**Six-axis collaborative robot arm for the bench**

**Who needs it**
- Skills laboratories and small assembly benches, where an arm holds instruments or parts beside people, without a fence.
- They run several arms, move them between benches and pay for their own repairs.

**What it must do**
- Payload 3 kg, including everything on the tool face. Reach 500 mm from the base axis. Two shifts a day.
- Speed 180°/s at the three joints nearest the base, 360°/s at the wrist.
- Each joint turns a full turn both ways; the last turns endlessly.
- Repeatability ±0.2 mm.
- Measures force at the tool in all directions, to 100 N.
- Holds our instrument cradle (M6 thread) on the tool axis, with 50 mm of slim clearance behind it.

**Fits to**
- Tool face ISO 9409-1-50-4-M6; M8 eight-pin tool socket, 24 V, 500 mA.
- Customers' pedestals: four M6 on a 110 mm circle, two 5 mm pins.
- Our control cabinet: 48 V DC, 12.5 A at most, RS-485, one 6.4 mm cable. About 100 W in normal use.

**Limits**
- Complete set without cabinet: 15 kg. Bench area 300 x 300 mm, no drilling of benches.
- IP64; wiped daily with alcohol.

**Safety**
- ISO 10218-1 and ISO/TS 15066.
- If power fails at rest, no joint turns more than 2°.
- A trapped person can push the arm away without power.

**Repair**
- The customer's technician changes a joint within two hours, with hand tools.

**Business**
- 1,500 a year.
- Works cost at most €9,000, force measurement included; tooling at most €150,000.
- We have our own turning, milling, welding, sheet-metal and assembly shops. Suppliers cover forgings, castings, extrusions, plastics, rubber, stampings, printed parts, springs, gears, electronics, heat treatment and coating.

The designer's answer:

**What the joints must hold**

The hardest case is the arm stretched level with an instrument held out. Force sensor and holder put the cradle 140 mm beyond the tool face. I estimate them at 1.05 kg, which leaves 1.95 kg for cradle and instrument.

With links of 243.65 and 213.25 mm, and wrist offsets of 85.35 and 81.9 mm, the instrument hangs 0.69 m from the shoulder axis, 0.45 m from the elbow's and 0.24 m from wrist 1's. With my estimates of the links' own weight, the shoulder carries about 38 N m, the elbow 19 and wrist 1 about 7. Wrists 2 and 3 carry less. The base carries no weight about its axis, only about 2.5 kg m² to accelerate, the motor's own share included; 56 N m brings that to 180°/s in 0.14 s.

**Where to put the drives**

Motors in the foot would lighten the arm, but belts through turning joints rule out full turns, and one worn belt opens the whole arm. I put motor, gear, brake and electronics into each joint, so that a joint is also the spare part. The links lie beside each other. Forked links would be stiffer, but a fork stops its partner well short of a turn.

A planetary gear with 3 arcmin of play would let the tool face move 0.5 mm at 575 mm, more than the whole ±0.2 mm band. Strain wave gears of 101:1 have practically no play and come with a crossed roller bearing that takes the tilting moment. An absolute encoder of 19 bits on each output resolves 0.007 mm at that radius.

One joint size for all six would simplify spares. But motor and gear weigh 916 g in the large size and 263 g in the small, so three large wrists would add 2 kg far out and take the shoulder to its limit. I settle on three sizes: 86 mm for base and shoulder, 75 mm for the elbow, 63 mm for the wrists. At 60% efficiency:

- Size 2: 0.8 N m x 101 x 0.6 = 48.5 N m, against 38. The gear's mean is 51 and its repeated peak 70.
- Size 1: the motor holds 25.5 N m against 19, but the gear's mean over a cycle is only 14, its peak 36.
- Size 0: 8.5 N m against 7. The gear's mean is 8.9, its peak 12.

The elbow is a trade-off. The next gear size would cure it, but adds nearly 0.4 kg in motor and gear alone, and larger castings. Letting the controller limit its mean load costs the two shifts, so the elbow must become a third 86 mm joint, as that gear is 80 mm across. Even with 1 kg more in castings, 1.4 kg at 0.244 m adds only 3.4 N m to the shoulder's 38, and its motor holds 48.5.

**Housings, tubes and seams**

Each housing is a T: the joint along its barrel, a neighbouring link on its side port. Milled from solid, the large one starts as a 2.5 kg block. Pressure die casting suits larger numbers, and four such tools would strain the tooling budget. Gravity die casting in A356 on sand cores is the middle way, with bores and sockets machined. The elbow's bend is cast likewise.

The links are turned 6061 tubes, 66 mm outside with 3 mm walls and 54 mm with 2.5 mm. Under 3 kg at the tool face they add about 0.04 and 0.02 mm of sag there. Steel of the same size would weigh three times as much.

Bolting the links end to end would need flanges wider than the barrels. Instead every link has a spigot in a socket with radial screws: ten M4 in the large size, eight M3 and six M3 in the others. A screwdriver reaches them from outside. A 2 mm dowel clocks each seam, an O-ring seals it and rubber rings cover the heads. At turning seams a PTFE ring slides between the links.

Foot and tool bracket are turned from 6061. The output flanges are C45, because seals run on them. Motor shafts are 42CrMo4, turned and ground. Lids are moulded in polypropylene, which stands alcohol; 9,000 a year repay three moulds. Heat sink and guide plates are laser cut, end plates and posts turned, foam seals die-cut and rubber rings moulded.

**Holding on when the power goes**

A friction brake on each motor shaft would take more length. I use a star of 1.2 mm spring steel with six teeth, and a sprung pin that rises 2.5 mm into its way. The star sits between bronze washers and slips at 65, 32 or 14 N m at the joint, 1.7 to 2 times the loads above and below the gears' emergency ratings of 143, 70 and 25. A shim in each clutch is picked so that it slips at its figure or up to a tenth more, never below. Six teeth catch within 60°/101 = 0.6° of joint travel. Three would catch within 1.2°, and the loaded shoulder could then slip another 1.2° x 38 / (65 - 38) = 1.7°, 2.9° in all.

A small solenoid holds the pin down. Left on 48 V at 100 ohm it would burn 23 W, or 138 W for six brakes, more than the whole arm's 100 W in normal use. After pull-in it is pulsed at one fifth duty: 0.9 W each.

A timer on each board also cuts motor and brake 20 ms after the bus goes silent, without firmware.

**Wires that turn with the arm**

Two power and two bus wires run from board to board. In the first five joints they pass down a stainless tube of 8.4 mm bore through the hollow motor shaft and twist along its length, 80 to 106 mm. Slip rings in all joints would cost more and wear. Only wrist 3, which turns endlessly, has one.

The power plug's shell doesn't pass the tube, so leads are threaded with bare contacts at one end and clicked into their shells afterwards. This slows a joint change. The force sensor's cable runs outside.

**Bench and tool end**

The foot bolts to a 240 x 240 x 10 mm aluminium plate, which is clamped to the bench. It weighs 1.55 kg; in steel it would be 4.5 kg and take the set past 15 kg.

At the tool, a turned adapter carries a bought six-axis sensor for 130 N and 10 N m. A disc and a 12 mm bar follow, with 65 mm of bar standing free. Wrist 3 can give 12 N m, so the controller caps it at the sensor's 10.

**Building and mending**

Each joint is built and tested alone: stator and shaft, end plate, gear from the front, then brake, output flange, board and heat sink. The arm then grows from the foot outward. To change a joint, the technician takes off lids, pulls plugs and contacts, rolls back the rubber rings, opens the slide rings and undoes the radial screws.

**Against the brief**

- Reach: met, 554 mm to the tool face with the tool pointing down.
- Payload: 3 kg is carried in every pose with the instrument's centre of mass at the cradle's end, where wrist 1 needs 7 of its 8.5 N m. About 80 mm further out that margin is gone, and beyond that, wrist 1 runs out of torque. As the weights are estimates, its load must be measured before release. Two shifts anywhere in the reach is missed: with the forearm level, the elbow's gear is over its mean torque and may work there for only part of a cycle. Nor is the life of gears and twisting wires shown: the first must be worked out from the maker's ratings, the second tested.
- Speed: met by calculation; the motors' back EMF takes 35 of the 48 V.
- Travel: missed by the complete set. On the bare arm, base and wrists 1 and 2 make a full turn each way and wrist 3 is endless. The elbow stops at ±162°, where the arm meets itself. The shoulder can't pass the bench: its axis is 162 mm up and the upper arm 244 mm long. The sensor's outside cable narrows all the wrists, and winds round the foot as the base turns. A sensor with its own amplifier and RS-485 must plug into the tool socket by a tee, on the 100 mA to spare. Can the buyer live with the elbow's and shoulder's travel?
- Repeatability: to be tested.
- Force measurement, with the laboratory's own amplifier: met along the tool axis, 100 N and at most 29 N of payload against 130 N. Just missed sideways at the cradle: 105 mm from the sensor's middle, its 10 N m allow about 95 N, less the instrument's weight. Pressed on an instrument 80 mm further out, the new one must take (100 + 19) x 0.185 = 22 N m. The wrists give way sooner: their 12 N m at 0.222 m hold at most 54 N sideways at the cradle. They must become larger, unless the buyer says that the arm needn't hold all the force it measures.
- Cradle: met, 65 mm clear.
- Tool face, pedestal pattern and cabinet cable: met, with four M6 on 50 mm, four M6 and two 5 mm pins on 110 mm, and a gland for 3 to 6.5 mm. Tool socket: met, M8 with eight pins, 24 V, 600 mA.
- Supply: the controller plans all moves within 600 W. Normal use of 100 W is to be tested.
- Mass: to be weighed. I estimate 13.6 kg as drawn; the larger elbow adds 0.4 kg in motor and gear, which leaves 1 kg for its castings and the bench clamps. Bench area: the plate takes 240 x 240 mm without drilling, and the clamps, still to be chosen, must stay within 30 mm a side.
- IP64 and alcohol: to be tested, the paint above all.
- ISO 10218-1 and ISO/TS 15066: to be tested. Force limiting relies on motor current.
- Power failure at rest: met by calculation, the drop itself to be tested. The pin catches within 0.6°, and under load the clutch may then slip a little further. With the instrument 80 mm out, the shoulder carries up to 38 + 1.5 = 39.5 N m: 0.6° + 0.6° x 39.5 / (65 - 39.5) = 1.5°. The larger elbow makes that 38 + 3.4 + 1.5 = 43 N m: 0.6° + 0.6° x 43 / (65 - 43) = 1.8°. The elbow as drawn carries up to 20.5 N m: 0.6° + 0.6° x 20.5 / (32 - 20.5) = 1.7°. Wrist 1 carries up to 8.5 N m: 0.6° + 0.6° x 8.5 / (14 - 8.5) = 1.5°. A clutch of 12 N m would let it turn just over 2°.
- Pushing free: missed. The shoulder's clutch slips at 65 to 71.5 N m, which is 130 to 143 N at 0.5 m, but gear friction and weight come on top; the whole push is to be tested. Freeing a pin by finger needs the lid off. Each lid must get a recessed rubber button that presses the pin down from outside. Its depth has to be worked out: a fingertip must push it about 2 mm, the daily wipe must not, and on the wrists' lids the rounded edge begins less than 3 mm outside the plunger's middle. A label on each lid must say to hold the arm before freeing a pin, as a loaded joint then sinks.
- Joint change in two hours: to be tested; the contacts are the slow step.
- Cost: not costed, neither the €9,000 a set nor the €150,000 of tooling; both sums must be done before release. Gravity castings, a single slip ring and one brake design for all joints serve it.

**Next**

The model doesn't have the larger elbow, the lids' buttons and labels, the clamps or the sensor on the bus yet. All five points hold up its release, as do the open tests and sums above.

1. Test the six-toothed star: the drop from rest under full load, and the catch at full speed, where the wrists' pins have only about 1 ms to rise between two teeth.
2. Work out the lids' buttons and labels, and measure the push that frees a person, pin up and pin down.
3. Redraw the elbow, choose the clamps and weigh the whole set. The large joint's output stands 65 mm out, not 48. Of the 92.8 mm offset that leaves 27.8 mm, less than the lower arm's radius of 31.5 mm, so offset and bend both change.
4. Try the sensor on the bus.
5. Get the buyer's answers on the travel and on the force that the arm must hold. If that is all 100 N, the wrists must be redrawn too, and shoulder, elbow and mass worked out again.

design.py (build123d, millimetres) builds the pieces and their assembly, and ends with product, the parts list, where each made piece names the folder of its shop programs. Its other words: bodies: what moves as one, the first standing still; joins: how the copies of a body hold; joints: a tree, each at 0 in the pose drawn; stops: copies that meet at the end of a range; couples: gears, screws, belts and cables; followers: pushed along until they touch; springs: their two ends; cables: drawn only; order: each copy with the way it comes from, and how far; show: about six seconds of the product at work; stands: false if it is held, hung or bolted down; mounted: what a wall, door or bench holds; yearly: how many are made in a year; spec: the ratings, loads, sizes and flows of such a product; drives: what moves each axis; tools: tool points with their payload. Part 1 of 3:

FILE: design.py
"""Six-axis collaborative arm, 3 kg at 500 mm, on its table plate, with a wrist force sensor and a tool holder."""

import functools
import math
from collections import defaultdict
from types import SimpleNamespace

from build123d import *


# ---------------------------------------------------------------- axes
SHOULDER_HEIGHT = 151.9
SHOULDER_OFFSET = 119.8
UPPER_ARM = 243.65
ELBOW_OFFSET = 92.8
LOWER_ARM = 213.25
WRIST_OFFSET = 85.35
TOOL_OFFSET = 81.9
POSE = {"base": -156, "shoulder": -121, "elbow": -119, "wrist 1": 64, "wrist 2": 48, "wrist 3": -100}  # the controller's angles
TRAVEL = 360  # each way from the controller's zero; wrist 3 is endless
ELBOW_TRAVEL = 162  # where wrist 1 meets the shoulder; the joint has no stop, and its controller and wires allow 360 each way
RATIO, EFFICIENCY = 101, 0.6  # flexspline held, ring gear driven; with the drag of the seals
SUPPLY_V, SUPPLY_A = 48, 12.5  # the cabinet's 600 W
BACK_EMF = 35  # volts of each motor at its joint's full speed

# ---------------------------------------------------------------- sizes that all joints share
LEAD_IN, GEAR_LEAD_IN = 0.5, 0.3
FIT = 0.04  # comes off every spigot
CLOSE_FIT = 0.02  # the pilot that centres the output flange on the ring gear, and what slides in a bearing
PRESS = 0.02
CAM_PRESS = 0.01  # m5 in the wave generator's JS5 bore
BOND = 0.05
WALL = 2.5
SEAM_GAP = 0.3  # between a housing and the link that it turns
BAND_T = 2  # slide ring and flat ring together
SLIDE_T, SLIDE_LIP = 0.55, 0.6
RING_STRETCH = 1.022  # the rubber rings are drawn with their bore as moulded
RING_SQUEEZE = 0.2  # they are so much wider than their room
RING_SLIT, RING_PLAY = 0.4, 0.08
SPIGOT_GROOVE_W, SPIGOT_GROOVE_H, SPIGOT_LAND = 1.3, 0.8, 0.7  # for a cord of 1
BLEND = 4  # between barrel and side port
COLLAR_SHIFT = 3  # toward the lid's deep side
WINDOW_W, WINDOW_H = 12, 14  # wire way from the port
DOWEL_D, DOWEL_L = 2, 6  # clocks each spigot
LID_WALL, LID_DRAFT = 1.8, 1
BEAD_H, BEAD_OUT = 3.2, 0.9
LID_POCKET, POCKET_DRAFT, POCKET_BLEND = 6.6, 10, 0.8
LID_GAP = 0.6  # between the lid's lip and the rim
GASKET_T, GASKET_SQUEEZED = 2.5, 1.75  # closed-cell sponge with an adhesive back
SEAL_W = 4
PILOT_H = 1.5  # the flange's rim over the ring gear
SHAFT_D, SHAFT_BORE, CAM_SEAT = 15, 11, 17
SHAFT_SEAL_D, SHAFT_SEAL_OD = 19, 27  # in the dividing wall
RING_SEAT, RING_PITCH, RING_RUN_OUT, RING_RELIEF = 14, 0.5, 1, 13  # thread for the motor's encoder ring
JOURNAL_TIP, JOURNAL_LEAD = 14.6, 0.7  # leads rear bearing and clutch onto the shaft
KEYWAY_W, KEYWAY_H = 3, 0.9
BEARING_OD, BEARING_W, BEARING_LIP = 24, 5, 20.5  # bearing 6802
TUBE_D, TUBE_BORE, TUBE_SEAT, TUBE_GRIP = 10.2, 8.4, 10, 4.5  # wire tube
HUB_D, HUB_MOUTH, HUB_LIP = 28, 9, 1  # the output flange's hub
TUBE_BEARING_OD, TUBE_BEARING_W, TUBE_BEARING_FLANGE = 15, 3, 0.8  # bearing F6700
TUBE_BEARING_SEAT, REAR_BEARING_SEAT = TUBE_BEARING_OD + 0.03, BEARING_OD + 0.03  # for retaining compound
END_PLATE_T, PLATE_SCREW_ANGLE, PLATE_THREAD = 7.5, 80, 6  # three M3 in clearance holes
NOTCH_W = 20  # wire way through end plate and board
WAVE_H, WAVE_T = 0.9, 0.3  # the bearing's wave spring as fitted, 1.9 free
CLUTCH_D, FRICTION_T, FRICTION = 24, 0.8, 0.2  # keyed bronze washers on both sides of the star
CLUTCH_H, CLUTCH_T, CLUTCH_RATE = 1.7, 0.2, 31  # the nested wave springs' room; thickness and N/mm of each
CLIP_T, CLIP_SLOT, CLIP_GROOVE = 1, 1.1, 14.3  # DIN 471
SHIM_T = 0.5  # picked from 0.2 to 0.8, until the slip torque measures slip_nm or up to a tenth more, never less
STAR_T, STAR_HUB, STAR_TIP, STAR_TOOTH, STAR_TEETH = 1.2, 25, 38.6, 4, 6
STAR_ROOT, STAR_CORNER = 7, 0.8  # the wide root takes the pin's blow at full speed
BRAKE_R, PIN_R, BRAKE_ANGLE, BRAKE_STROKE = 21.5, 20.3, 120, 2.5  # the push rod stands outside the teeth and inside the bush's bore, the pin in the teeth's way
PIN_D, PIN_L, PIN_CLEAR = 4.95, 7.3, 1  # brake pin
BUSH_BORE, BUSH_OD, BUSH_L, BUSH_LEAD, BUSH_DEPTH = 5, 8, 8, 1, 6.7  # its hardened guide, DIN 179
BUSH_SEAT, BUSH_REAMED, BUSH_POCKET = BUSH_OD - PRESS, 6.15, 7.85  # N7, so that warm aluminium still grips; the bush's lead stands below the reamed part
SPRING_D, SPRING_WIRE, SPRING_COILS, SPRING_FITTED, SPRING_FREE, SPRING_POCKET = 3, 0.25, 11, 5, 10.5, 4.5  # 0.96 N down, 0.52 N up; pin and plunger weigh 0.03 N
SOLENOID_D, SOLENOID_L, SOLENOID_NECK, PUSH_ROD = 14, 10, 8, 2
ARMATURE_D, ARMATURE_L, ARMATURE_CONE, PLUNGER_TAIL = 6, 7, 1.5, 3
SOLENOID_OHMS = 100  # 650 ampere-turns on 48 V, 500 at 100 C
MOTOR_RING_D, MOTOR_RING_T, MOTOR_RING_HUB, ANGLE_SENSOR_GAP = 25, 3.2, 16, 0.5  # 135 mT radial and 45 mT tangential at the sensor
ENCODER_D, OUTPUT_RING_T = 24, 1.8
OUTPUT_HUB_D, OUTPUT_HUB_H, READER_GAP = 16, 3, 0.4  # ring and reader are set with one feeler gauge
SET_SCREW_M, SET_SCREW_L, SET_SCREW_ANGLE = 2, 3, 240
READER_SCREWS = [(-17, -6.5), (-17, 6.5)]
POST_ANGLES = (60, 180, 300)  # from the side port
BOARD_POST, SPACER_H, PLATE_POST, LID_POST = 10, 3, 8, 5
POST_AF, POST_PILOT, POST_CLEAR, POST_PILOT_L, POST_SEAT = 5.5, 4, 4.3, 1.8, 2.8
LONG_STUD, SHORT_STUD = 7.3, 4
BOARD_T, SINK_T, GUIDE_T, GROMMET_HOLE, GROMMET_BORE = 1.6, 3, 1, 12, 9
PAD_SIZE = (8, 15, 2.5)  # pressed to 2 on the six transistors

# Levels above the end plate's back
CLIP_TOP = 1.3
STAR_Z = CLIP_TOP + FRICTION_T
SHIM_Z = STAR_Z + STAR_T + FRICTION_T  # under the springs, so that the journal centres it and their troughs before the ring goes on
CLUTCH_Z = SHIM_Z + SHIM_T
MOTOR_RING_Z = CLUTCH_Z + CLUTCH_H
PIN_Z = STAR_Z - PIN_CLEAR  # the pin's top, held down by the solenoid
BOARD_TOP = BOARD_POST + BOARD_T
SINK_Z = BOARD_TOP + SPACER_H
SINK_TOP = SINK_Z + SINK_T
TUBE_BEARING_Z = SINK_TOP + TUBE_BEARING_FLANGE - TUBE_BEARING_W
OUTPUT_RING_Z = SINK_TOP + TUBE_BEARING_FLANGE + READER_GAP
TUBE_END = OUTPUT_RING_Z + OUTPUT_RING_T + OUTPUT_HUB_H - 0.2
GUIDE_Z = SINK_TOP + PLATE_POST
POST_TOP = GUIDE_Z + GUIDE_T + LID_POST
BRAKE_AT, PIN_AT = ((r * math.cos(math.radians(BRAKE_ANGLE)), r * math.sin(math.radians(BRAKE_ANGLE))) for r in (BRAKE_R, PIN_R))

PITCH = {2: 0.4, 2.5: 0.45, 3: 0.5, 4: 0.7, 5: 0.8, 6: 1}
CLEARANCE = {2: 2.4, 2.5: 2.9, 3: 3.4, 4: 4.5, 6: 6.6}
CAP_HEAD = {2: (3.8, 1.5), 2.5: (4.5, 2), 3: (5.5, 2.5), 4: (7, 3), 6: (10, 5)}  # ISO 4762: head, key
SUNK_HEAD = {3: (5.6, 2.8), 4: (7.5, 3.9)}  # DIN 965: head, six-lobe recess T10 and T20
SUNK_BY = 0.3
# Header: length, width, height, and how far its middle lies beside the pins. Shell: length, width, height when mated. The latch's reach from the pins
PLUGS = {name: SimpleNamespace(poles=poles, pitch=pitch, header=header, beside=beside, shell=shell, latch=latch) for name, poles, pitch, header, beside, shell, latch in (
    ("Power plug", 2, 3, (9.65, 4.4, 9.9), 0.3, (6.85, 4, 17.6), 5),  # Micro-Fit
    ("Motor plug", 3, 3, (12.65, 4.4, 9.9), 0.3, (9.85, 4, 17.6), 5),  # Micro-Fit
    ("Signal plug", 2, 2.54, (5.1, 5.8, 11.7), 0, (5.6, 4.8, 16), 0),  # KK 254
    ("Feed plug", 4, 2, (9.9, 4.5, 6), -0.55, (9.8, 3.4, 8), 0),  # JST PH
    ("Brake plug", 2, 1.25, (4.25, 3.2, 4.2), 0.45, (4.2, 2.2, 5.7), 0),  # PicoBlade
    ("Encoder plug", 4, 1.25, (6.75, 3.2, 4.2), 0.45, (6.7, 2.2, 5.7), 0),  # PicoBlade
    ("Tool plug", 8, 1.25, (11.75, 3.2, 4.2), 0.45, (11.7, 2.2, 5.7), 0),  # PicoBlade
)}


def joint_size(**sizes):
    """A joint's own frame: z runs from the output to the lid, x to the side port, and the two axes meet in the origin."""
    s = type("JointSize", (), sizes)
    s.r = s.d / 2
    s.rated = min(round(s.motor_nm * RATIO * EFFICIENCY, 1), s.gear_mean)
    s.motor_k = BACK_EMF / math.radians(s.speed * RATIO)
    s.amps = round(s.peak / (RATIO * EFFICIENCY * s.motor_k), 1)
    s.spring_n = round(1000 * s.slip_nm / (RATIO * FRICTION * (SHAFT_D + CLUTCH_D) / 2) / s.clutch_count)
    s.port_d = s.d - 0.4
    s.neck = s.d + 0.4 - 2 * BAND_T  # under the rings, which stand 0.2 proud
    s.spigot_end = -s.out - s.band / 2
    s.front = -s.out + s.band / 2 + SEAM_GAP
    s.web_z = s.front - 0.7
    s.ring_z = s.web_z + s.web
    s.hub_floor = s.ring_z - BEARING_W - WAVE_H
    s.tube_z = s.hub_floor - TUBE_GRIP
    s.hub_z = s.tube_z - HUB_LIP
    s.groove_d, s.groove_z = s.socket - 2 * SPIGOT_GROOVE_H, s.front - SEAM_GAP - SPIGOT_LAND - SPIGOT_GROOVE_W
    s.spigot_o_ring = s.socket - 2
    s.race_z = s.ring_z + s.ring_w
    s.brim_z = s.race_z + s.race_w
    s.wall_z = s.brim_z + s.brim
    s.seal_od = s.gear_od + 1
    s.journal = s.seal_od - 2 * SEAL_W
    s.floor_z = s.seat_z - s.motor_l - 2
    s.stack_z = s.seat_z - 1 - (s.motor_l + s.stack) / 2
    s.back = s.seat_z + END_PLATE_T
    s.plate_d = s.d - 2 * WALL - 1
    s.post_r = s.r - 7
    s.rim_low = s.rim - s.r * math.tan(math.radians(s.tilt))
    s.collar_d = s.d - 8
    s.lane_x = s.r - 5  # where the wires rise past the board
    s.lead_x = (s.gap_d + s.motor_d) / 4
    s.dowel_r = (s.socket + s.recess) / 4
    s.bridge_at = (s.r - 21, 4)
    s.plugs = {  # kind, x, y, angle
        "port power": ("Power plug", s.r - 13, -9, 90),
        "port bus": ("Signal plug", 2.5, s.r - 7.5, 0),
        "motor": ("Motor plug", s.r - 13, 6.5, 90),
        "centre power": ("Power plug", 0.5, 10.5 - s.r, 0),
        "centre bus": ("Signal plug", -11, 11 - s.r, 0),
        "encoder": ("Encoder plug", -19.5, -13.5, 0),
        "brake": ("Brake plug", 3.5, 16, 90),
    }
    return s


SIZE_2 = joint_size(  # base and shoulder
    name="size 2", d=86, out=65, port=SHOULDER_OFFSET - 65, band=10, top=56, rim=33, tilt=16, crown=9,
    socket=75, recess=63, seam_m=4, seam_l=10, seam_n=10, web=7, seat_z=11.5,
    gear=17, pitch_d=43.2, gear_od=80, gear_pcd=73, race=62, race_w=18, brim=3, ring_od=63, ring_w=6.5, ring_pcd=53,
    gear_m=3, gear_n=12, gear_screw=25, flange_screw=20, brim_o_ring=65, flange_o_ring=46,
    motor_d=60, stack=18, motor_l=27, gap_d=43, air=0.6, rotor_bore=33, slots=18, motor_nm=0.8,
    gear_mean=51, gear_peak=70, gear_stop=143, slip_nm=65, clutch_count=4,
    peak=56, speed=180,
)
SIZE_1 = joint_size(  # elbow
    name="size 1", d=75, out=48, port=48, band=8, top=57, rim=23, tilt=23, crown=10,
    socket=66, recess=56, seam_m=3, seam_l=8, seam_n=8, web=5, seat_z=11.5,
    gear=14, pitch_d=35.6, gear_od=69, gear_pcd=62, race=52, race_w=13, brim=2.5, ring_od=53, ring_w=6, ring_pcd=45,
    gear_m=3, gear_n=8, gear_screw=20, flange_screw=20, brim_o_ring=54, flange_o_ring=38,
    motor_d=50, stack=14, motor_l=22, gap_d=35, air=0.6, rotor_bore=26, slots=18, motor_nm=0.42,
    gear_mean=14, gear_peak=36, gear_stop=70, slip_nm=32, clutch_count=2,
    peak=28, speed=180,
)
SIZE_0 = joint_size(  # wrists
    name="size 0", d=63, out=45, port=WRIST_OFFSET - 45, band=8, top=47, rim=30, tilt=13, crown=7,
    socket=54, recess=44, seam_m=3, seam_l=8, seam_n=6, web=5, seat_z=2.5,
    gear=11, pitch_d=28, gear_od=57, gear_pcd=51, race=43, race_w=9.5, brim=2, ring_od=44, ring_w=5, ring_pcd=36.5,
    gear_m=2.5, gear_n=6, gear_screw=16, flange_screw=16, brim_o_ring=45, flange_o_ring=30,
    motor_d=40, stack=8, motor_l=15.2, gap_d=25.5, air=0.4, rotor_bore=17, slots=12, motor_nm=0.14,
    gear_mean=8.9, gear_peak=12, gear_stop=25, slip_nm=14, clutch_count=1,
    peak=12, speed=360,
)
SIZES = (SIZE_2, SIZE_1, SIZE_0)
# Wrist 3's board has one fused outlet for the slip ring in place of the two to a next joint
WRIST_3_PLUGS = {**{name: plug for name, plug in SIZE_0.plugs.items() if "centre" not in name}, "feed": ("Feed plug", -3, -20.5, 0)}

# ---------------------------------------------------------------- foot, tubes, elbow, tool end
PLATE_W, PLATE_T = 240, 10
FOOT_D, FOOT_H = 128, 25
FOOT_PCD, FOOT_POCKET, FOOT_SEAT = 110, 15, 26  # four M6
FOOT_PIN_D, FOOT_PIN_L = 5, 12
FOOT_ROOM_D, FOOT_ROOM_H = 88, 24
FOOT_O_RING, FOOT_CORD, FOOT_GROOVE_W, FOOT_GROOVE_H = 94, 2, 2.8, 1.5
FOOT_GROOVE = [FOOT_O_RING + FOOT_CORD + side * FOOT_GROOVE_W for side in (-1, 1)]
EARTH_AT = (-38, 0)
GLAND_M, GLAND_Z, GLAND_SEAT, GLAND_SPOT = 12, 13, 58, 20
UPPER_TUBE_D, UPPER_TUBE_WALL = 66, 3
LOWER_TUBE_D, LOWER_TUBE_WALL = 54, 2.5
LOWER_TUBE_END = 15  # thick wall for the seam screws
COLLAR_H = 3.5
ELBOW_PORT = 46  # elbow axis to the lower tube's band
ELBOW_WALL = 3.5
TOOL_PCD, TOOL_RECESS, TOOL_RECESS_H, TOOL_PIN_D, TOOL_PIN_L = 50, 31.5, 6, 6, 12  # ISO 9409-1-50-4-M6
TOOL_FLOOR, TOOL_BOARD_D, TOOL_POST_THREAD = 15, 42, 5
TOOL_BOARD_TOP = TOOL_FLOOR + LID_POST + BOARD_T
TOOL_BOARD_SCREWS = [(0, -16.5), (0, 16.5)]
TOOL_PLUGS = {"feed": ("Feed plug", 0, 5, 0), "socket": ("Tool plug", 11, 0, 90)}
LOOP_X, LOOP_Y = 12, 14  # the slip ring's spare lead, enough to plug it in with the bracket 40 off its spigot
SOCKET_M, SOCKET_Z, SOCKET_SEAT, SOCKET_SPOT, SOCKET_FLANGE, SOCKET_NOSE = 8, 26, 28, 12.5, 1.5, 4.5  # M8 x 1, IEC 61076-2-104
CAP_D, CAP_L = 12, 9
ADAPTER_D, ADAPTER_T = 90, 20
ADAPTER_FLOOR = ADAPTER_T - 2  # the sensor's pilot
SENSOR_D, SENSOR_T, SENSOR_PCD, SENSOR_SEAT, SENSOR_PLUG_ANGLE = 75, 33, 64, 12, -85
BOOT_D, BOOT_TIP, BOOT_L = 12, 7, 22  # the sensor cable's strain relief
HOLDER_D, HOLDER_T = 84, 24
BAR_D, BAR_L = 12, 73
BAR_SQUARE, BAR_CORNER, BAR_SEAT, BAR_PLAY = 9, 1.6, 8, 0.05  # its square foot carries wrist 3's torque
DISC_GRIP, DISC_SPIGOT = 8, 3  # under the heads of the M6 screws

DOWN = (Align.CENTER, Align.CENTER, Align.MAX)
UP = (Align.CENTER, Align.CENTER, Align.MIN)
SIDEWAYS = Plane((0, 0, 0), x_dir=(0, 0, 1), z_dir=(1, 0, 0)).location  # z along the side port
OVER = Rot(180, 0, 0)
SET_SCREW_AT = Pos(TUBE_SEAT / 2 + SET_SCREW_L - CLOSE_FIT / 2, 0, OUTPUT_RING_T + OUTPUT_HUB_H / 2) * SIDEWAYS


# ---------------------------------------------------------------- features
def half_section(*corners):
    """A sketch to revolve about z. A corner is (diameter, z), (diameter, z, chamfer) or (diameter, z, 0, radius)."""
    with BuildSketch(Plane.XZ) as sketch:
        with BuildLine():
            Polyline([(c[0] / 2, c[1]) for c in corners], close=True)
        make_face()
        for d, z, *edge in corners:
            if edge:
                corner = sketch.vertices().sort_by_distance((d / 2, z, 0))[0]
                if edge[0]:
                    chamfer(corner, edge[0])
                else:
                    fillet(corner, edge[1])
    return sketch.sketch


def ring_section(bore, outside, z0, z1):
    return half_section((bore, z0), (outside, z0), (outside, z1), (bore, z1))


def hole(d, depth):
    Cylinder(d / 2, depth, align=DOWN, mode=Mode.SUBTRACT)


def tapped(m, depth):
    """A blind thread, drilled two pitches deeper."""
    hole(m, depth)
    hole(m - PITCH[m], depth + 2 * PITCH[m])


def circle_of(d, count, z=0, start=0):
    return [Rot(0, 0, start + 360 * k / count) * Pos(d / 2, 0, z) for k in range(count)]


def posts(s, z=0):
    return [Rot(0, 0, angle) * Pos(s.post_r, 0, z) for angle in POST_ANGLES]


def plate_screws(s, z=0):
    return circle_of(2 * s.post_r, 3, z, PLATE_SCREW_ANGLE)


def rim_plane(s, above=0):
    """The slanted face between housing and lid."""
    return Plane(Pos(0, 0, s.rim + above) * Rot(0, -s.tilt, 0))


# A seam's frame lies in the middle of its band; z points out of the socket.
def port_seam(s):
    return Pos(s.port, 0, 0) * SIDEWAYS


def seam_screws(s, seam):
    """On the neck, z outward."""
    return [seam * at * SIDEWAYS for at in circle_of(s.neck, s.seam_n, 0, 90 + 180 / s.seam_n)]


def seam_dowel(s, seam):
    """On the socket's floor."""
    return seam * Pos(0, s.dowel_r, -s.band / 2)


def countersink_d(s):
    return SUNK_HEAD[s.seam_m][0] + 2 * SUNK_BY


def socket_section(s, seam):
    half = s.band / 2
    return seam * half_section((s.socket, -half), (s.neck, -half), (s.neck, half), (s.socket, half, LEAD_IN))


def socket_holes(s, seam):
    cone = countersink_d(s) / 2 + 0.3
    with Locations(*[at * Pos(0, 0, 0.3) for at in seam_screws(s, seam)]):
        hole(s.seam_m + 0.2, 6)
        Cone(0, cone, cone, align=DOWN, mode=Mode.SUBTRACT)
    with Locations(seam_dowel(s, seam)):
        hole(DOWEL_D + 0.1, DOWEL_L / 2 + 0.5)


def spigot_holes(s, seam):
    with Locations(*seam_screws(s, seam)):
        hole(s.seam_m, (s.neck - s.recess) / 2 + 1)
    with Locations(seam_dowel(s, seam) * OVER):
        hole(DOWEL_D - PRESS, DOWEL_L / 2 + 0.6)


FOOT_SEAM = Pos(0, 0, SHOULDER_HEIGHT - SIZE_2.out)
UPPER_TUBE_SEAMS = [(SIZE_2, Pos(0, 0, SIZE_2.port)), (SIZE_1, Pos(0, 0, UPPER_ARM - SIZE_1.port) * OVER)]
LOWER_TUBE_SEAMS = [(SIZE_0, Pos(0, 0, ELBOW_PORT)), (SIZE_0, Pos(0, 0, LOWER_ARM - SIZE_0.port) * Rot(0, 180, 0))]
ELBOW_SEAMS = [(SIZE_1, Pos(0, 0, ELBOW_OFFSET - SIZE_1.out)), (SIZE_0, Pos(ELBOW_PORT, 0, 0) * SIDEWAYS)]
TOOL_SEAM = Pos(0, 0, TOOL_OFFSET - SIZE_0.out)
GLAND_AT = Pos(0, -GLAND_SEAT, GLAND_Z) * Rot(90, 0, 0)
SOCKET_AT = Pos(SOCKET_SEAT, 0, SOCKET_Z) * SIDEWAYS
SENSOR_PLUG_AT = Rot(0, 0, SENSOR_PLUG_ANGLE) * Pos(SENSOR_D / 2, 0, SENSOR_T / 2) * SIDEWAYS


# ---------------------------------------------------------------- housings and covers
@functools.cache
def housing_skin(s, stock=0):
    """Barrel and side port, blended; stock lengthens the front and the rim."""
    with BuildPart() as skin:
        Cylinder(s.r, 4 * s.top, rotation=(0, 0, 180))
        with Locations(SIDEWAYS):
            Cylinder(s.port_d / 2, s.port - s.band / 2, align=UP)
        fillet(skin.edges().filter_by(GeomType.BSPLINE), BLEND)
        split(bisect_by=Plane.XY.offset(s.front - stock), keep=Keep.TOP)
        split(bisect_by=rim_plane(s, stock), keep=Keep.BOTTOM)
    return skin.part


@functools.cache
def port_room(s):
    """The cored room behind the port's socket, and the window from it to the board."""
    with BuildPart() as room:
        with Locations(SIDEWAYS):
            Cylinder(s.recess / 2, s.port, align=UP)
        Cylinder(s.r - 0.5, s.d, rotation=(0, 0, 180), mode=Mode.SUBTRACT)
        with BuildSketch(Plane.XZ):
            Polygon((s.r + 1, 0), (s.r + 1, s.seat_z + WINDOW_H), (s.lane_x - 2.5, s.seat_z + WINDOW_H), (s.lane_x - 2.5, s.seat_z - 0.5), align=None)
        extrude(amount=WINDOW_W / 2, both=True)
    return room.part


def collar_at(s):
    return rim_plane(s).location * Pos(-COLLAR_SHIFT, 0)


def motor_collar(s):
    """Where the rim dips below the end plate, the motor's seat stands proud of it"""
    with BuildPart() as collar:
        Cylinder((s.plate_d - FIT) / 2, s.seat_z, align=UP)
        with Locations(collar_at(s)):
            Cylinder(s.collar_d / 2, 16, mode=Mode.INTERSECT)
    return collar.part


def gear_bores(s):
    """From the front: diameter, floor."""
    return [(s.seal_od, s.front + SEAL_W), (s.gear_od, s.wall_z)]


def motor_bores(s):
    """From the lid: diameter, floor."""
    return [(s.plate_d, s.seat_z), (s.motor_d + BOND, s.stack_z), (s.motor_d - 1.6, s.floor_z), (SHAFT_SEAL_OD, s.floor_z - SEAL_W), (BEARING_LIP, s.wall_z)]


def make_housing(s):
    (seal, seal_z), (gear, wall_z) = gear_bores(s)
    (pilot, seat_z), (stator, stack_z), (coils, floor_z), (shaft_seal, lip_z), (lip, _) = motor_bores(s)
    with BuildPart() as housing:
        add(housing_skin(s))
        if s.rim_low < s.seat_z:
            add(motor_collar(s))
        revolve(half_section(
            (0, s.front), (seal + 2 * LEAD_IN, s.front), (seal, s.front + LEAD_IN), (seal, seal_z), (gear, seal_z, GEAR_LEAD_IN), (gear, wall_z),
            (lip, wall_z), (lip, lip_z), (shaft_seal, lip_z), (shaft_seal, floor_z, LEAD_IN), (coils, floor_z), (coils, stack_z),
            (stator, stack_z), (stator, seat_z, LEAD_IN), (pilot, seat_z), (pilot, s.back - LEAD_IN), (s.d - 2 * WALL, s.back),
            (s.d - 2 * WALL, s.top), (0, s.top)).rotate(Axis.Z, 180), Axis.Z, mode=Mode.SUBTRACT)
        add(port_room(s), mode=Mode.SUBTRACT)
        revolve(socket_section(s, port_seam(s)), Axis.X)
        socket_holes(s, port_seam(s))
        with Locations(*[at * OVER for at in circle_of(s.gear_pcd, s.gear_n, s.wall_z)]):
            tapped(s.gear_m, 7)
        with Locations(*plate_screws(s, s.seat_z)):
            tapped(3, PLATE_THREAD)
    return housing.part


def lid_section(s, out, top, radius):
    """The lid's drafted side, standing out by so much, up to a top with a round edge."""
    low = s.rim_low - 2
    d = s.d + 0.2 + 2 * out
    narrow = d - 2 * (top - low) * math.tan(math.radians(LID_DRAFT))
    return half_section((0, low), (d, low), (narrow, top, 0, radius), (0, top)).rotate(Axis.Z, 90)


def lid_notches(s, width, above=0):
    """Round each screw, and out through the crown."""
    with BuildSketch(Plane.XY.offset(s.back + POST_TOP + above)) as notches:
        with Locations(*[at * Pos(5, 0) for at in posts(s)]):
            SlotCenterToCenter(10, width)
    return notches.sketch


@functools.cache
def lid_outside(s):
    shoulder, rib_top = s.top - s.crown, s.back + POST_TOP + LID_WALL - POCKET_BLEND
    with BuildPart() as bead:
        for above, r in ((0, s.r + BEAD_OUT), (BEAD_H, s.r + BEAD_OUT - 0.1), (BEAD_H + 2, s.r - 1.2)):
            with BuildSketch(rim_plane(s, above)):
                Ellipse(r / math.cos(math.radians(s.tilt)), r)
        loft(ruled=True)
    with BuildPart() as strips:  # a rib up to the screw's notch and a label pad, on the deep side
        with BuildSketch(Plane.YZ):
            Polygon((-1.8, 0), (1.8, 0), (0.7, rib_top), (-0.7, rib_top), align=None)
            Polygon((4, 0), (0.2 * s.d, 0), (0.2 * s.d - 1, shoulder - 7), (5, shoulder - 7), align=None)
        extrude(amount=-s.d)
        revolve(lid_section(s, 0.4, s.top + 0.4, s.crown + 0.4), Axis.Z, mode=Mode.INTERSECT)
    with BuildPart() as lid:
        revolve(lid_section(s, 0, s.top, s.crown), Axis.Z)
        extrude(lid_notches(s, LID_POCKET, LID_WALL), 6, taper=-POCKET_DRAFT, mode=Mode.SUBTRACT)
        fillet(lid.edges(Select.NEW), POCKET_BLEND)
        add(strips.part)
        add(bead.part)
        split(bisect_by=rim_plane(s, LID_GAP), keep=Keep.TOP)
    return lid.part


@functools.cache
def lid_room(s):
    """The hollow of the lid, less three bosses that stand on the posts, with their screw holes, and the gasket's rebate."""
    stretch = 1 / math.cos(math.radians(s.tilt))
    with BuildPart() as room:
        revolve(lid_section(s, -LID_WALL, s.top - LID_WALL, s.crown - LID_WALL), Axis.Z)
        extrude(lid_notches(s, LID_POCKET + 3), 6, taper=-POCKET_DRAFT, mode=Mode.SUBTRACT)
        with Locations(*posts(s, s.back + POST_TOP)):
            Cylinder(CLEARANCE[3] / 2, LID_WALL, align=UP)
        with BuildSketch(rim_plane(s, GASKET_SQUEEZED * stretch)):
            Ellipse((s.r - 0.1) * stretch, s.r - 0.1)
        extrude(amount=GASKET_SQUEEZED, dir=(0, 0, -1))
    return room.part


def make_lid(s):
    with BuildPart() as lid:
        add(lid_outside(s))
        add(lid_room(s), mode=Mode.SUBTRACT)
    return lid.part


def make_lid_seal(s):
    stretch = 1 / math.cos(math.radians(s.tilt))
    with BuildPart() as seal:
        with BuildSketch():
            Ellipse((s.r - 0.4) * stretch, s.r - 0.4)
            Ellipse((s.r - 2.4) * stretch, s.r - 2.4, mode=Mode.SUBTRACT)
        extrude(amount=GASKET_T)
    return seal.part


def make_slide_ring(s):
    """A sleeve over the screws, with a lip that the flat ring presses on the turning housing's face."""
    bore, sleeve, lip = s.neck + RING_PLAY, s.neck + 2 * SLIDE_T, s.d
    z0, z1 = RING_PLAY - s.band / 2, s.band / 2 + SEAM_GAP
    with BuildPart() as ring:
        revolve(half_section((bore, z0), (sleeve, z0), (sleeve, z1 - SLIDE_LIP), (lip, z1 - SLIDE_LIP), (lip, z1), (bore, z1)), Axis.Z)
        Box(s.d, RING_SLIT, 2 * s.band, align=(Align.MIN, Align.CENTER, Align.CENTER), mode=Mode.SUBTRACT)
    return ring.part


def make_flat_ring(s):
    with BuildPart() as ring:
        revolve(ring_section(round((s.neck + 2 * SLIDE_T) / RING_STRETCH, 1), s.neck + 2 * BAND_T, -s.band / 2, s.band / 2 + SEAM_GAP - SLIDE_LIP + RING_SQUEEZE), Axis.Z)  # stretched on
    return ring.part


def make_tube_ring(s):
    with BuildPart() as ring:
        revolve(ring_section(round(s.neck / RING_STRETCH, 1), s.neck + 2 * BAND_T, -s.band / 2, s.band / 2 + RING_SQUEEZE), Axis.Z)  # stretched on
    return ring.part


# ---------------------------------------------------------------- links
def make_base_bracket():
    s = SIZE_2
    top = FOOT_SEAM.position.Z - s.band / 2
    with BuildPart() as base:
        revolve(half_section((FOOT_ROOM_D, 0, LEAD_IN), (FOOT_D, 0, LEAD_IN), (FOOT_D, FOOT_H, 0, 10), (s.d, top),
                             (s.recess, top), (s.recess, FOOT_ROOM_H, LEAD_IN), (FOOT_ROOM_D, FOOT_ROOM_H)), Axis.Z)
        revolve(ring_section(*FOOT_GROOVE, 0, FOOT_GROOVE_H), Axis.Z, mode=Mode.SUBTRACT)
        revolve(socket_section(s, FOOT_SEAM), Axis.Z)
        socket_holes(s, FOOT_SEAM)
        with BuildSketch(Plane.XY.offset(FOOT_SEAT)):
            with PolarLocations(FOOT_PCD / 2 + 10, 4, 45):
                SlotCenterToCenter(20, FOOT_POCKET)
        extrude(amount=top, mode=Mode.SUBTRACT)
        with Locations(*circle_of(FOOT_PCD, 4, FOOT_SEAT, 45)):
            hole(CLEARANCE[6], FOOT_SEAT)
        with Locations(*[at * OVER for at in circle_of(FOOT_PCD, 2)]):
            hole(FOOT_PIN_D + 0.03, FOOT_PIN_L / 2 + 2)
        with Locations(Pos(*EARTH_AT, FOOT_ROOM_H) * OVER):
            tapped(4, 9)
        with Locations(GLAND_AT):
            Cylinder(GLAND_SPOT / 2, 10, align=UP, mode=Mode.SUBTRACT)
            hole(GLAND_M, GLAND_SEAT - FOOT_ROOM_D / 2 + 1)  # M12 x 1.5
    return base.part


def tube_end(s, seam, d):
    """Spigot, collar and flare, from the tube's end inward."""
    z, way = seam.position.Z, Plane(seam).z_dir.Z
    end, collar = z - way * s.band / 2, z + way * s.band / 2
    flare = collar + way * (COLLAR_H + 0.55 * (s.port_d - d))
    return [(s.recess, end, LEAD_IN), (s.socket - FIT, end, LEAD_IN), (s.socket - FIT, collar), (s.port_d, collar), (s.port_d, collar + way * COLLAR_H, 0, 3), (d, flare, 0, 7)]


def tube_groove(s, seam):
    """The two flanks of the groove for a tube spigot's O-ring, which lies where an output flange has it."""
    return sorted((seam * Pos(0, 0, s.out + s.groove_z + z)).position.Z for z in (0, SPIGOT_GROOVE_W))


def make_upper_tube():
    near, far = (tube_end(s, seam, UPPER_TUBE_D) for s, seam in UPPER_TUBE_SEAMS)
    z0, z1, bore = near[0][1], far[0][1], UPPER_TUBE_D - 2 * UPPER_TUBE_WALL
    with BuildPart() as tube:
        revolve(half_section(*near, *far[::-1], (SIZE_1.recess, z1 - 28), (bore, z1 - 31), (bore, z0 + 17), (SIZE_2.recess, z0 + 14)), Axis.Z)
        for s, seam in UPPER_TUBE_SEAMS:
            revolve(ring_section(s.groove_d, s.socket, *tube_groove(s, seam)), Axis.Z, mode=Mode.SUBTRACT)
            spigot_holes(s, seam)
    return tube.part


def make_lower_tube():
    near, far = (tube_end(s, seam, LOWER_TUBE_D) for s, seam in LOWER_TUBE_SEAMS)
    z0, z1, bore = near[0][1] + LOWER_TUBE_END, far[0][1] - LOWER_TUBE_END, LOWER_TUBE_D - 2 * LOWER_TUBE_WALL
    with BuildPart() as tube:
        revolve(half_section(*near, *far[::-1], (SIZE_0.recess, z1), (bore, z1), (bore, z0), (SIZE_0.recess, z0)), Axis.Z)
        for s, seam in LOWER_TUBE_SEAMS:
            revolve(ring_section(s.groove_d, s.socket, *tube_groove(s, seam)), Axis.Z, mode=Mode.SUBTRACT)
            spigot_holes(s, seam)
    return tube.part


@functools.cache
def elbow_bend(wall=0):
    """A quarter bend that narrows from the elbow's barrel to the wrist's: circles in a fan of planes."""
    x0, z0 = ELBOW_PORT - SIZE_0.band / 2, ELBOW_OFFSET - SIZE_1.out - SIZE_1.band / 2
    with BuildPart() as bend:
        for angle in range(0, 91, 15):
            cos, sin = math.cos(math.radians(angle)), math.sin(math.radians(angle))
            reach = x0 * cos**2 + z0 * sin**2
            with BuildSketch(Plane((x0 - reach * cos, 0, z0 - reach * sin), x_dir=(cos, 0, sin), z_dir=(sin, 0, -cos))):
                Circle((SIZE_1.port_d * cos**2 + SIZE_0.port_d * sin**2) / 2 - wall)
        loft()
    return bend.part


def elbow_shoulder(s, seam):
    """The ledge that a spigot stops on."""
    floor = -s.band / 2
    return seam * half_section((s.recess, floor), (s.recess, floor - 4.5), (s.d - 5, floor - 7), (s.d - 5, floor))


def make_elbow_counterpart():
    with BuildPart() as elbow:
        add(elbow_bend())
        add(elbow_bend(ELBOW_WALL), mode=Mode.SUBTRACT)
        for (s, seam), axis in zip(ELBOW_SEAMS, (Axis.Z, Axis.X)):
            revolve(elbow_shoulder(s, seam), axis)
            revolve(socket_section(s, seam), axis)
            socket_holes(s, seam)
    return elbow.part


def make_tool_bracket():
    """The tool face lies on z = 0 and looks down."""
    s = SIZE_0
    top = TOOL_SEAM.position.Z - s.band / 2
    with BuildPart() as bracket:
        revolve(half_section((0, TOOL_RECESS_H), (TOOL_RECESS, TOOL_RECESS_H), (TOOL_RECESS, 0, LEAD_IN), (s.d, 0, LEAD_IN),
                             (s.d, top), (s.recess, top), (s.recess, TOOL_FLOOR), (0, TOOL_FLOOR)), Axis.Z)
        revolve(socket_section(s, TOOL_SEAM), Axis.Z)
        socket_holes(s, TOOL_SEAM)
        with Locations(*[at * OVER for at in circle_of(TOOL_PCD, 4, 0, 45)]):
            tapped(6, 10)
        with Locations(Pos(TOOL_PCD / 2, 0, 0) * OVER):
            hole(TOOL_PIN_D, TOOL_PIN_L / 2 + 1)
        with Locations(*[(x, y, TOOL_FLOOR) for x, y in TOOL_BOARD_SCREWS]):
            tapped(3, TOOL_POST_THREAD)
        with Locations(SOCKET_AT):
            Cylinder(SOCKET_SPOT / 2, 5, align=UP, mode=Mode.SUBTRACT)
            hole(SOCKET_M, SOCKET_SEAT - s.recess / 2 + 1)
    return bracket.part


def make_socket_cap():
    with BuildPart() as cap:
        revolve(half_section((SOCKET_M, 0), (CAP_D, 0), (CAP_D, CAP_L, LEAD_IN), (0, CAP_L), (0, CAP_L - 1), (SOCKET_M - 1, CAP_L - 1),
                             (SOCKET_M - 1, SOCKET_NOSE + 1.8), (SOCKET_M, SOCKET_NOSE + 1.8)), Axis.Z)
    return cap.part


def make_tool_board():
    with BuildPart() as board:
        with BuildSketch():
            Circle(TOOL_BOARD_D / 2)
            with Locations(*TOOL_BOARD_SCREWS):
                Circle(1.6, mode=Mode.SUBTRACT)
        extrude(amount=BOARD_T)
    return board.part


# ---------------------------------------------------------------- made pieces inside a joint
def make_output_flange(s):
    """Centred on the ring gear. Its hub holds the wire tube, and the sealed bearing that carries the wave generator and shuts the grease in."""
    shoulder, rim, pilot = s.front - SEAM_GAP, s.ring_z + PILOT_H, s.ring_od + CLOSE_FIT
    with BuildPart() as flange:
        revolve(half_section((HUB_MOUTH, s.hub_z, LEAD_IN), (HUB_D, s.hub_z), (HUB_D, s.web_z), (s.recess, s.web_z),
                             (s.recess, s.spigot_end, LEAD_IN), (s.socket - FIT, s.spigot_end, LEAD_IN), (s.socket - FIT, shoulder),
                             (s.journal, shoulder), (s.journal, rim, 1), (pilot, rim, 0.3), (pilot, s.ring_z),
                             (BEARING_OD, s.ring_z, 0.3), (BEARING_OD, s.hub_floor), (TUBE_SEAT, s.hub_floor, 0.3), (TUBE_SEAT, s.tube_z), (HUB_MOUTH, s.tube_z)), Axis.Z)
        revolve(ring_section(s.groove_d, s.socket, s.groove_z, s.groove_z + SPIGOT_GROOVE_W), Axis.Z, mode=Mode.SUBTRACT)
        with Locations(*circle_of(s.ring_pcd, s.gear_n, s.ring_z)):
            hole(CLEARANCE[s.gear_m], s.web)
        spigot_holes(s, Pos(0, 0, -s.out))
    return flange.part


def tube_shoulders(s):
    """Both stand clear: the tube stops on its end, and floats in its rear bearing."""
    return s.hub_floor + 0.5, s.back + TUBE_BEARING_Z - 1


def make_wire_tube(s):
    (front, rear), end = tube_shoulders(s), s.back + TUBE_END
    with BuildPart() as tube:
        revolve(half_section((TUBE_BORE, s.tube_z), (TUBE_SEAT - FIT, s.tube_z, 0.3), (TUBE_SEAT - FIT, front), (TUBE_D, front + 0.5),
                             (TUBE_D, rear - 0.5), (TUBE_SEAT - CLOSE_FIT, rear), (TUBE_SEAT - CLOSE_FIT, end, 0.3), (TUBE_BORE, end)), Axis.Z)
    return tube.part


def clip_groove(s):
    return s.back + CLIP_TOP - CLIP_T, s.back + CLIP_TOP - CLIP_T + CLIP_SLOT


def ring_relief(s):
    return s.back + MOTOR_RING_Z, s.back + MOTOR_RING_Z + RING_RUN_OUT


def shaft_steps(s):
    """From the gear's end: diameter, and where it ends."""
    return [
        (SHAFT_D + PRESS / 2, s.ring_z),  # front bearing, k5
        (CAM_SEAT + CAM_PRESS, s.race_z + 1.5),  # wave generator
        (SHAFT_SEAL_D, s.floor_z + 1.5),  # seal
        (s.rotor_bore + 3, s.stack_z),
        (s.rotor_bore - 0.03, s.stack_z + s.stack),  # rotor, bonded
        (SHAFT_D + 1.5, s.back - 1 - BEARING_W),
        (SHAFT_D + PRESS / 2, s.back + MOTOR_RING_Z),  # rear bearing, k5, and brake
        (RING_SEAT, s.back + MOTOR_RING_Z + MOTOR_RING_T),  # M14 x 0.5
    ]


def make_motor_shaft(s):
    corners, z = [], s.ring_z - BEARING_W
    for k, (d, end) in enumerate(shaft_steps(s)):
        last = [(d, end - JOURNAL_LEAD), (JOURNAL_TIP, end)] if end == ring_relief(s)[0] else [(d, end)]
        corners += [(d, z, 0.3) if k < 3 else (d, z), *last]
        z = end
    with BuildPart() as shaft:
        revolve(half_section((SHAFT_BORE, corners[0][1]), *corners[:-1], (*corners[-1], 0.3), (SHAFT_BORE, z)), Axis.Z)
        revolve(ring_section(CLIP_GROOVE, SHAFT_D + 1, *clip_groove(s)), Axis.Z, mode=Mode.SUBTRACT)
        revolve(ring_section(RING_RELIEF, SHAFT_D + 1, *ring_relief(s)), Axis.Z, mode=Mode.SUBTRACT)
        with BuildSketch(Plane.XZ.offset(KEYWAY_H - SHAFT_D / 2)):  # for the friction washers' tabs
            SlotCenterPoint((0, z), (0, s.back + CLIP_TOP), KEYWAY_W)
        extrude(amount=-2 * KEYWAY_H, mode=Mode.SUBTRACT)
    return shaft.part


def make_end_plate(s):
    """Carries the rear bearing, the brake pin's bush and the posts. Only its rim centres it in the housing. Its back lies on z = 0."""
    with BuildPart() as plate:
        revolve(half_section((REAR_BEARING_SEAT, -END_PLATE_T, LEAD_IN), (s.plate_d - FIT, -END_PLATE_T, LEAD_IN), (s.plate_d - FIT, 0),
                             (BEARING_LIP, 0), (BEARING_LIP, -1), (REAR_BEARING_SEAT, -1)), Axis.Z)
        with BuildSketch():
            with Locations((s.lead_x - 1.5, 0)):
                RectangleRounded(s.r, NOTCH_W, 3.5, align=(Align.MIN, Align.CENTER))
        extrude(amount=-END_PLATE_T, mode=Mode.SUBTRACT)
        with Locations(*posts(s)):
            hole(POST_PILOT, POST_SEAT)
            hole(3, END_PLATE_T)
        with Locations(*plate_screws(s)):
            hole(CLEARANCE[3], END_PLATE_T)
        with Locations(PIN_AT):
            hole(BUSH_POCKET, BUSH_DEPTH)
            hole(BUSH_SEAT, BUSH_REAMED)
    return plate.part


def hexagon(length):
    with BuildSketch() as flats:
        RegularPolygon(POST_AF / 2, 6, major_radius=False)
    extrude(flats.sketch, length)


def make_board_post():
    """Seated and screwed in one hole of the end plate, it dowels the heat sink plate to that; board and spacer are threaded on its upper pilot."""
    pilot, shoulder, top = POST_PILOT - FIT, SINK_TOP - 1.2, SINK_TOP + SHORT_STUD
    with BuildPart() as post:
        revolve(half_section((0, -LONG_STUD), (3, -LONG_STUD, 0.3), (3, -POST_PILOT_L), (pilot, -POST_PILOT_L, 0.25),
                             (pilot, shoulder, 0.25), (3, shoulder), (3, top, 0.3), (0, top)), Axis.Z)
        hexagon(BOARD_POST)
    return post.part


def make_friction_washer():
    with BuildPart() as washer:
        with BuildSketch():
            Circle(CLUTCH_D / 2)
            Circle(SHAFT_D / 2 + 0.1, mode=Mode.SUBTRACT)
            with Locations((0, SHAFT_D / 2 - KEYWAY_H + 0.1)):
                RectangleRounded(KEYWAY_W - 0.2, 2, 0.3, align=(Align.CENTER, Align.MIN))
        extrude(amount=FRICTION_T)
    return washer.part


def make_brake_star():
    with BuildPart() as star:
        with BuildSketch() as flat:
            Circle(STAR_HUB / 2)
            with PolarLocations(STAR_HUB / 2, STAR_TEETH):
                Rectangle(STAR_TIP - STAR_HUB, STAR_TOOTH)
            fillet(flat.vertices().group_by(SortBy.DISTANCE)[0], STAR_ROOT)
            fillet(flat.vertices().group_by(SortBy.DISTANCE)[-1], STAR_CORNER)
            Circle(SHAFT_D / 2 + 0.1, mode=Mode.SUBTRACT)
        extrude(amount=STAR_T)
    return star.part


def make_brake_pin():
    with BuildPart() as pin:
        revolve(half_section((0, SPRING_POCKET - PIN_L), (SPRING_D + 0.2, SPRING_POCKET - PIN_L), (SPRING_D + 0.2, -PIN_L), (PIN_D, -PIN_L, 0.3),
                             (PIN_D, 0, 0.2), (0, 0)), Axis.Z)
    return pin.part


def make_brake_spring():
    with BuildPart() as spring:
        revolve(ring_section(SPRING_D - 2 * SPRING_WIRE, SPRING_D, 0, SPRING_FITTED), Axis.Z)
    return spring.part


def make_drive_board(s):
    with BuildPart() as board:
        with BuildSketch():
            Circle(s.plate_d / 2)
            Circle(SHAFT_BORE / 2, mode=Mode.SUBTRACT)
            with Locations((s.lane_x - 2.5, 0)):
                RectangleRounded(s.r, NOTCH_W, 1.5, align=(Align.MIN, Align.CENTER), mode=Mode.SUBTRACT)
            with Locations(Rot(0, 0, BRAKE_ANGLE) * Pos(BRAKE_R + 15, 0)):
                SlotCenterToCenter(30, SOLENOID_D + 1, mode=Mode.SUBTRACT)
            with Locations(*posts(s)):
                Circle(POST_PILOT / 2 + 0.1, mode=Mode.SUBTRACT)
        extrude(amount=BOARD_T)
    return board.part


def make_heat_sink_plate(s):
    with BuildPart() as plate:
        with BuildSketch() as flat:
            Circle(s.plate_d / 2)
            with Locations((s.r - 16.5, 0)):  # open over the plugs
                Rectangle(s.r, 29, align=(Align.MIN, Align.CENTER), mode=Mode.SUBTRACT)
            with Locations((-6, -14)):
                Rectangle(25, s.r, align=(Align.CENTER, Align.MAX), mode=Mode.SUBTRACT)
            with Locations((-20, -10.3)):
                Rectangle(14, s.r, align=(Align.CENTER, Align.MAX), mode=Mode.SUBTRACT)
            with Locations((1.75, 12.8)):
                Rectangle(10.5, s.r, align=(Align.CENTER, Align.MIN), mode=Mode.SUBTRACT)
            fillet(flat.vertices(), 1.5)
        extrude(amount=SINK_T)
        with Locations((0, 0, SINK_T)):
            hole(TUBE_BEARING_SEAT, SINK_T)
            with Locations(*posts(s)[::2]):  # two posts locate it, the third only holds
                hole(POST_PILOT, SINK_T)
            with Locations(posts(s)[1]):
                hole(POST_CLEAR, SINK_T)
            with Locations(BRAKE_AT):
                hole(SOLENOID_NECK, SINK_T)  # M8 x 0.5
            with Locations(*READER_SCREWS):
                hole(2, SINK_T)
    return plate.part


def make_guide_plate(s):
    with BuildPart() as plate:
        with BuildSketch():
            Circle(s.post_r - 4)
            with Locations((s.r - 17, 15.5 - s.r)):  # cut back from the plugs
                Rectangle(s.d, s.d, align=(Align.MAX, Align.MIN), mode=Mode.INTERSECT)
            with Locations(*[at * Pos(-s.post_r / 2, 0) for at in posts(s)]):
                SlotCenterToCenter(s.post_r, 7.2)
            Circle(GROMMET_HOLE / 2, mode=Mode.SUBTRACT)
            with Locations(*posts(s)):
                Circle(CLEARANCE[3] / 2, mode=Mode.SUBTRACT)
            with Locations(BRAKE_AT):  # the plunger stands through, and a fingertip on it frees the brake
                Circle(3.5, mode=Mode.SUBTRACT)
        extrude(amount=GUIDE_T)
    return plate.part


# ---------------------------------------------------------------- table plate and tool holder
def make_table_plate():
    with BuildPart() as plate:
        with BuildSketch():
            RectangleRounded(PLATE_W, PLATE_W, 2)
        extrude(amount=PLATE_T)
        with Locations(*circle_of(FOOT_PCD, 4, PLATE_T, 45)):
            hole(6, PLATE_T)
        with Locations(*circle_of(FOOT_PCD, 2, PLATE_T)):
            hole(FOOT_PIN_D - PRESS, PLATE_T)
    return plate.part


def flange_disc(d, t):
    """A disc that bolts to an ISO 9409-1-50-4-M6 face."""
    revolve(half_section((0, -DISC_SPIGOT), (TOOL_RECESS - FIT, -DISC_SPIGOT, LEAD_IN), (TOOL_RECESS - FIT, 0), (d, 0, 1), (d, t, 1), (0, t)), Axis.Z)
    with Locations(*circle_of(TOOL_PCD, 4, t, 45)):
        hole(11, t - DISC_GRIP)
        hole(CLEARANCE[6], t)
    with Locations(Pos(TOOL_PCD / 2, 0, 0) * OVER):
        hole(TOOL_PIN_D - PRESS, TOOL_PIN_L / 2 + 1)


def make_sensor_adapter():
    with BuildPart() as adapter:
        flange_disc(ADAPTER_D, ADAPTER_T)
        with Locations((0, 0, ADAPTER_T)):
            hole(SENSOR_D + 0.1, ADAPTER_T - ADAPTER_FLOOR)
        with Locations((-TOOL_PCD / 2, 0, ADAPTER_FLOOR)):
            hole(TOOL_PIN_D - PRESS, TOOL_PIN_L / 2 + 1)
        with Locations(*circle_of(SENSOR_PCD, 4, ADAPTER_FLOOR, 20)):
            tapped(4, 9.5)
    return adapter.part


def make_holder_disc():
    with BuildPart() as disc:
        flange_disc(HOLDER_D, HOLDER_T)
        with BuildSketch(Plane.XY.offset(HOLDER_T)):
            RectangleRounded(BAR_SQUARE, BAR_SQUARE, BAR_CORNER)
        extrude(amount=-BAR_SEAT, mode=Mode.SUBTRACT)
        chamfer(disc.edges(Select.LAST).group_by(Axis.Z)[-1], LEAD_IN)
        with Locations((0, 0, HOLDER_T)):
            hole(CLEARANCE[6], HOLDER_T)
        with Locations((0, 0, HOLDER_T - BAR_SEAT - DISC_GRIP)):
            hole(11, HOLDER_T)
    return disc.part

def make_holder_bar():
    with BuildPart() as bar:
        revolve(half_section((0, 0), (BAR_D, 0), (BAR_D, BAR_L, LEAD_IN), (0, BAR_L)), Axis.Z)
        with BuildSketch():
            Circle(BAR_D)
            RectangleRounded(BAR_SQUARE - BAR_PLAY, BAR_SQUARE - BAR_PLAY, BAR_CORNER, mode=Mode.SUBTRACT)
        extrude(amount=BAR_SEAT + SEAM_GAP, mode=Mode.SUBTRACT)
        with Locations(OVER, Pos(0, 0, BAR_L)):  # the outer thread takes the instrument's cradle
            tapped(6, 10)
    return bar.part


# ---------------------------------------------------------------- bought units
def make_ring(bore, outside, width, edge=0.2):
    """A bearing ring, shim, spacer or magnet ring."""
    with BuildPart() as ring:
        revolve(ring_section(bore, outside, 0, width), Axis.Z)
        if edge:
            chamfer(ring.edges().filter_by(GeomType.CIRCLE), edge)
    return ring.part


def make_brake_bush():
    d = BUSH_OD + PRESS  # n6
    with BuildPart() as bush:
        revolve(half_section((BUSH_BORE, 0), (d - 0.6, 0), (d, BUSH_LEAD), (d, BUSH_L, 0.3), (BUSH_BORE, BUSH_L)), Axis.Z)
    return bush.part


def ball_track(play=0, mode=Mode.ADD):
    """The balls of a shaft bearing as one ring"""
    with Locations((0, 0, BEARING_W / 2)):
        Torus((SHAFT_D + BEARING_OD) / 4, 1.2 + play, mode=mode)


def make_shaft_bearing_outer():
    with BuildPart() as ring:
        add(make_ring(18, BEARING_OD, BEARING_W))
        ball_track()
    return ring.part


def make_shaft_bearing_inner():
    with BuildPart() as ring:
        add(make_ring(SHAFT_D, 17.9, BEARING_W))
        ball_track(0.04, Mode.SUBTRACT)
    return ring.part


def make_o_ring(bore, cord=1):
    with BuildPart() as ring:
        Torus((bore + cord) / 2, cord / 2)
    return ring.part


def o_ring_groove(bore, z0, z1):
    revolve(ring_section(bore - 0.4, bore + 2.4, z0, z1), Axis.Z, mode=Mode.SUBTRACT)


def make_flexspline(s):
    """Hat type; the fine teeth are left off"""
    skin = s.brim_z + 0.5
    with BuildPart() as spline:
        revolve(half_section((s.pitch_d - 1, s.ring_z + 0.5), (s.pitch_d + 0.4, s.ring_z + 0.5), (s.pitch_d + 0.4, s.race_z), (s.pitch_d - 0.2, s.race_z),
                             (s.pitch_d - 0.2, skin), (s.race, skin), (s.race, s.brim_z), (s.gear_od - FIT, s.brim_z), (s.gear_od - FIT, s.wall_z, 0.3),
                             (s.race, s.wall_z), (s.race, skin + 0.5), (s.pitch_d - 1, skin + 0.5)), Axis.Z)
        o_ring_groove(s.brim_o_ring, s.wall_z - 0.8, s.wall_z)
        with Locations(*circle_of(s.gear_pcd, s.gear_n, s.wall_z)):
            hole(CLEARANCE[s.gear_m], s.brim)
    return spline.part


def make_ring_gear(s):
    with BuildPart() as gear:
        revolve(ring_section(s.pitch_d + 0.6, s.ring_od, s.ring_z, s.race_z), Axis.Z)
        chamfer(gear.edges().group_by(Axis.Z)[0].sort_by(SortBy.RADIUS)[-1], LEAD_IN)
        o_ring_groove(s.flange_o_ring, s.ring_z, s.ring_z + 0.8)
        with Locations(*circle_of(s.ring_pcd, s.gear_n, s.race_z)):
            hole(CLEARANCE[s.gear_m], s.ring_w)
    return gear.part


def make_wave_generator(s):
    """The cam in its flexible ball bearing, drawn round"""
    d, z0, z1 = s.pitch_d - 1.1, s.ring_z + 0.5, s.race_z
    with BuildPart() as cam:
        revolve(half_section((CAM_SEAT, z0), (d, z0), (d, z1), (CAM_SEAT + 4, z1), (CAM_SEAT + 4, z1 + 1.5), (CAM_SEAT, z1 + 1.5, 0.3)), Axis.Z)
        for z in (z0, z1 - 0.8):
            revolve(ring_section(0.8 * d, d - 1.6, z, z + 0.8), Axis.Z, mode=Mode.SUBTRACT)
    return cam.part


def raceway(s, d):
    """The crossed rollers' vee, from the front to the rear."""
    middle = s.race_z + s.race_w / 2 + 0.5
    return [(d, middle - 2), (d + 4, middle), (d, middle + 2)]


def make_main_bearing_outer(s):
    with BuildPart() as ring:
        revolve(half_section((s.race + 0.1, s.race_z + 1.5), *raceway(s, s.race + 0.1), (s.race + 0.1, s.brim_z),
                             (s.gear_od - FIT, s.brim_z), (s.gear_od - FIT, s.race_z + 1.5)), Axis.Z)
        with Locations(*circle_of(s.gear_pcd, s.gear_n, s.brim_z)):
            hole(CLEARANCE[s.gear_m], s.race_w)
    return ring.part


def make_main_bearing_inner(s):
    with BuildPart() as ring:
        revolve(half_section((s.pitch_d + 2, s.race_z), (s.race, s.race_z), *raceway(s, s.race), (s.race, s.brim_z - 0.5), (s.pitch_d + 2, s.brim_z - 0.5)), Axis.Z)
        with Locations(*[at * OVER for at in circle_of(s.ring_pcd, s.gear_n, s.race_z)]):
            hole(s.gear_m, s.race_w - 2)
    return ring.part


def make_lip_seal(shaft, outside):
    """Its lip points along z, toward the grease."""
    with BuildPart() as seal:
        revolve(half_section((shaft + 1, 0), (outside, 0), (outside, SEAL_W), (outside - 2.4, SEAL_W), (outside - 2.4, 1.2),
                             (shaft + 2.6, 1.2), (shaft + 2, 3.6), (shaft, 3.6), (shaft, 2.6)), Axis.Z)
    return seal.part


def make_output_seal(s):
    return make_lip_seal(s.journal, s.seal_od)


def stator_slots(s):
    with BuildSketch() as slots:
        with PolarLocations(s.lead_x - 0.5, s.slots):
            Rectangle((s.motor_d - s.gap_d) / 2 - 3.4, 3.6)
    return slots.sketch


def make_stator(s):
    with BuildPart() as stack:
        revolve(ring_section(s.gap_d, s.motor_d, 0, s.stack), Axis.Z)
        extrude(stator_slots(s), s.stack, mode=Mode.SUBTRACT)
    return stack.part


def make_windings(s):
    head, bore, outside = (s.motor_l - s.stack) / 2, s.gap_d + 1, s.motor_d - 3.6
    with BuildPart() as coils:
        extrude(stator_slots(s), s.stack)
        for z0, z1 in ((0, -head), (s.stack, s.stack + head)):
            revolve(half_section((bore, z0), (outside, z0), (outside, z1, 1), (bore, z1, 1)), Axis.Z)
    return coils.part


def make_rotor(s):
    return make_ring(s.rotor_bore, s.gap_d - 2 * s.air, s.stack)


def make_tube_bearing_outer():
    step = TUBE_BEARING_W - TUBE_BEARING_FLANGE
    with BuildPart() as ring:
        revolve(half_section((12.1, 0), (TUBE_BEARING_OD, 0), (TUBE_BEARING_OD, step), (16.5, step), (16.5, TUBE_BEARING_W), (12.1, TUBE_BEARING_W)), Axis.Z)
    return ring.part


def make_wave_washer(bore, outside, height, thickness):
    rise = (height - thickness) / 2
    turns = [math.radians(20 * k) for k in range(18)]
    rims = [Edge.make_spline([(d / 2 * math.cos(a), d / 2 * math.sin(a), rise + rise * math.cos(3 * a)) for a in turns], periodic=True) for d in (bore, outside)]
    with BuildPart() as washer:
        extrude(Face.make_surface_from_curves(*rims), amount=thickness, dir=(0, 0, 1))
    return washer.part
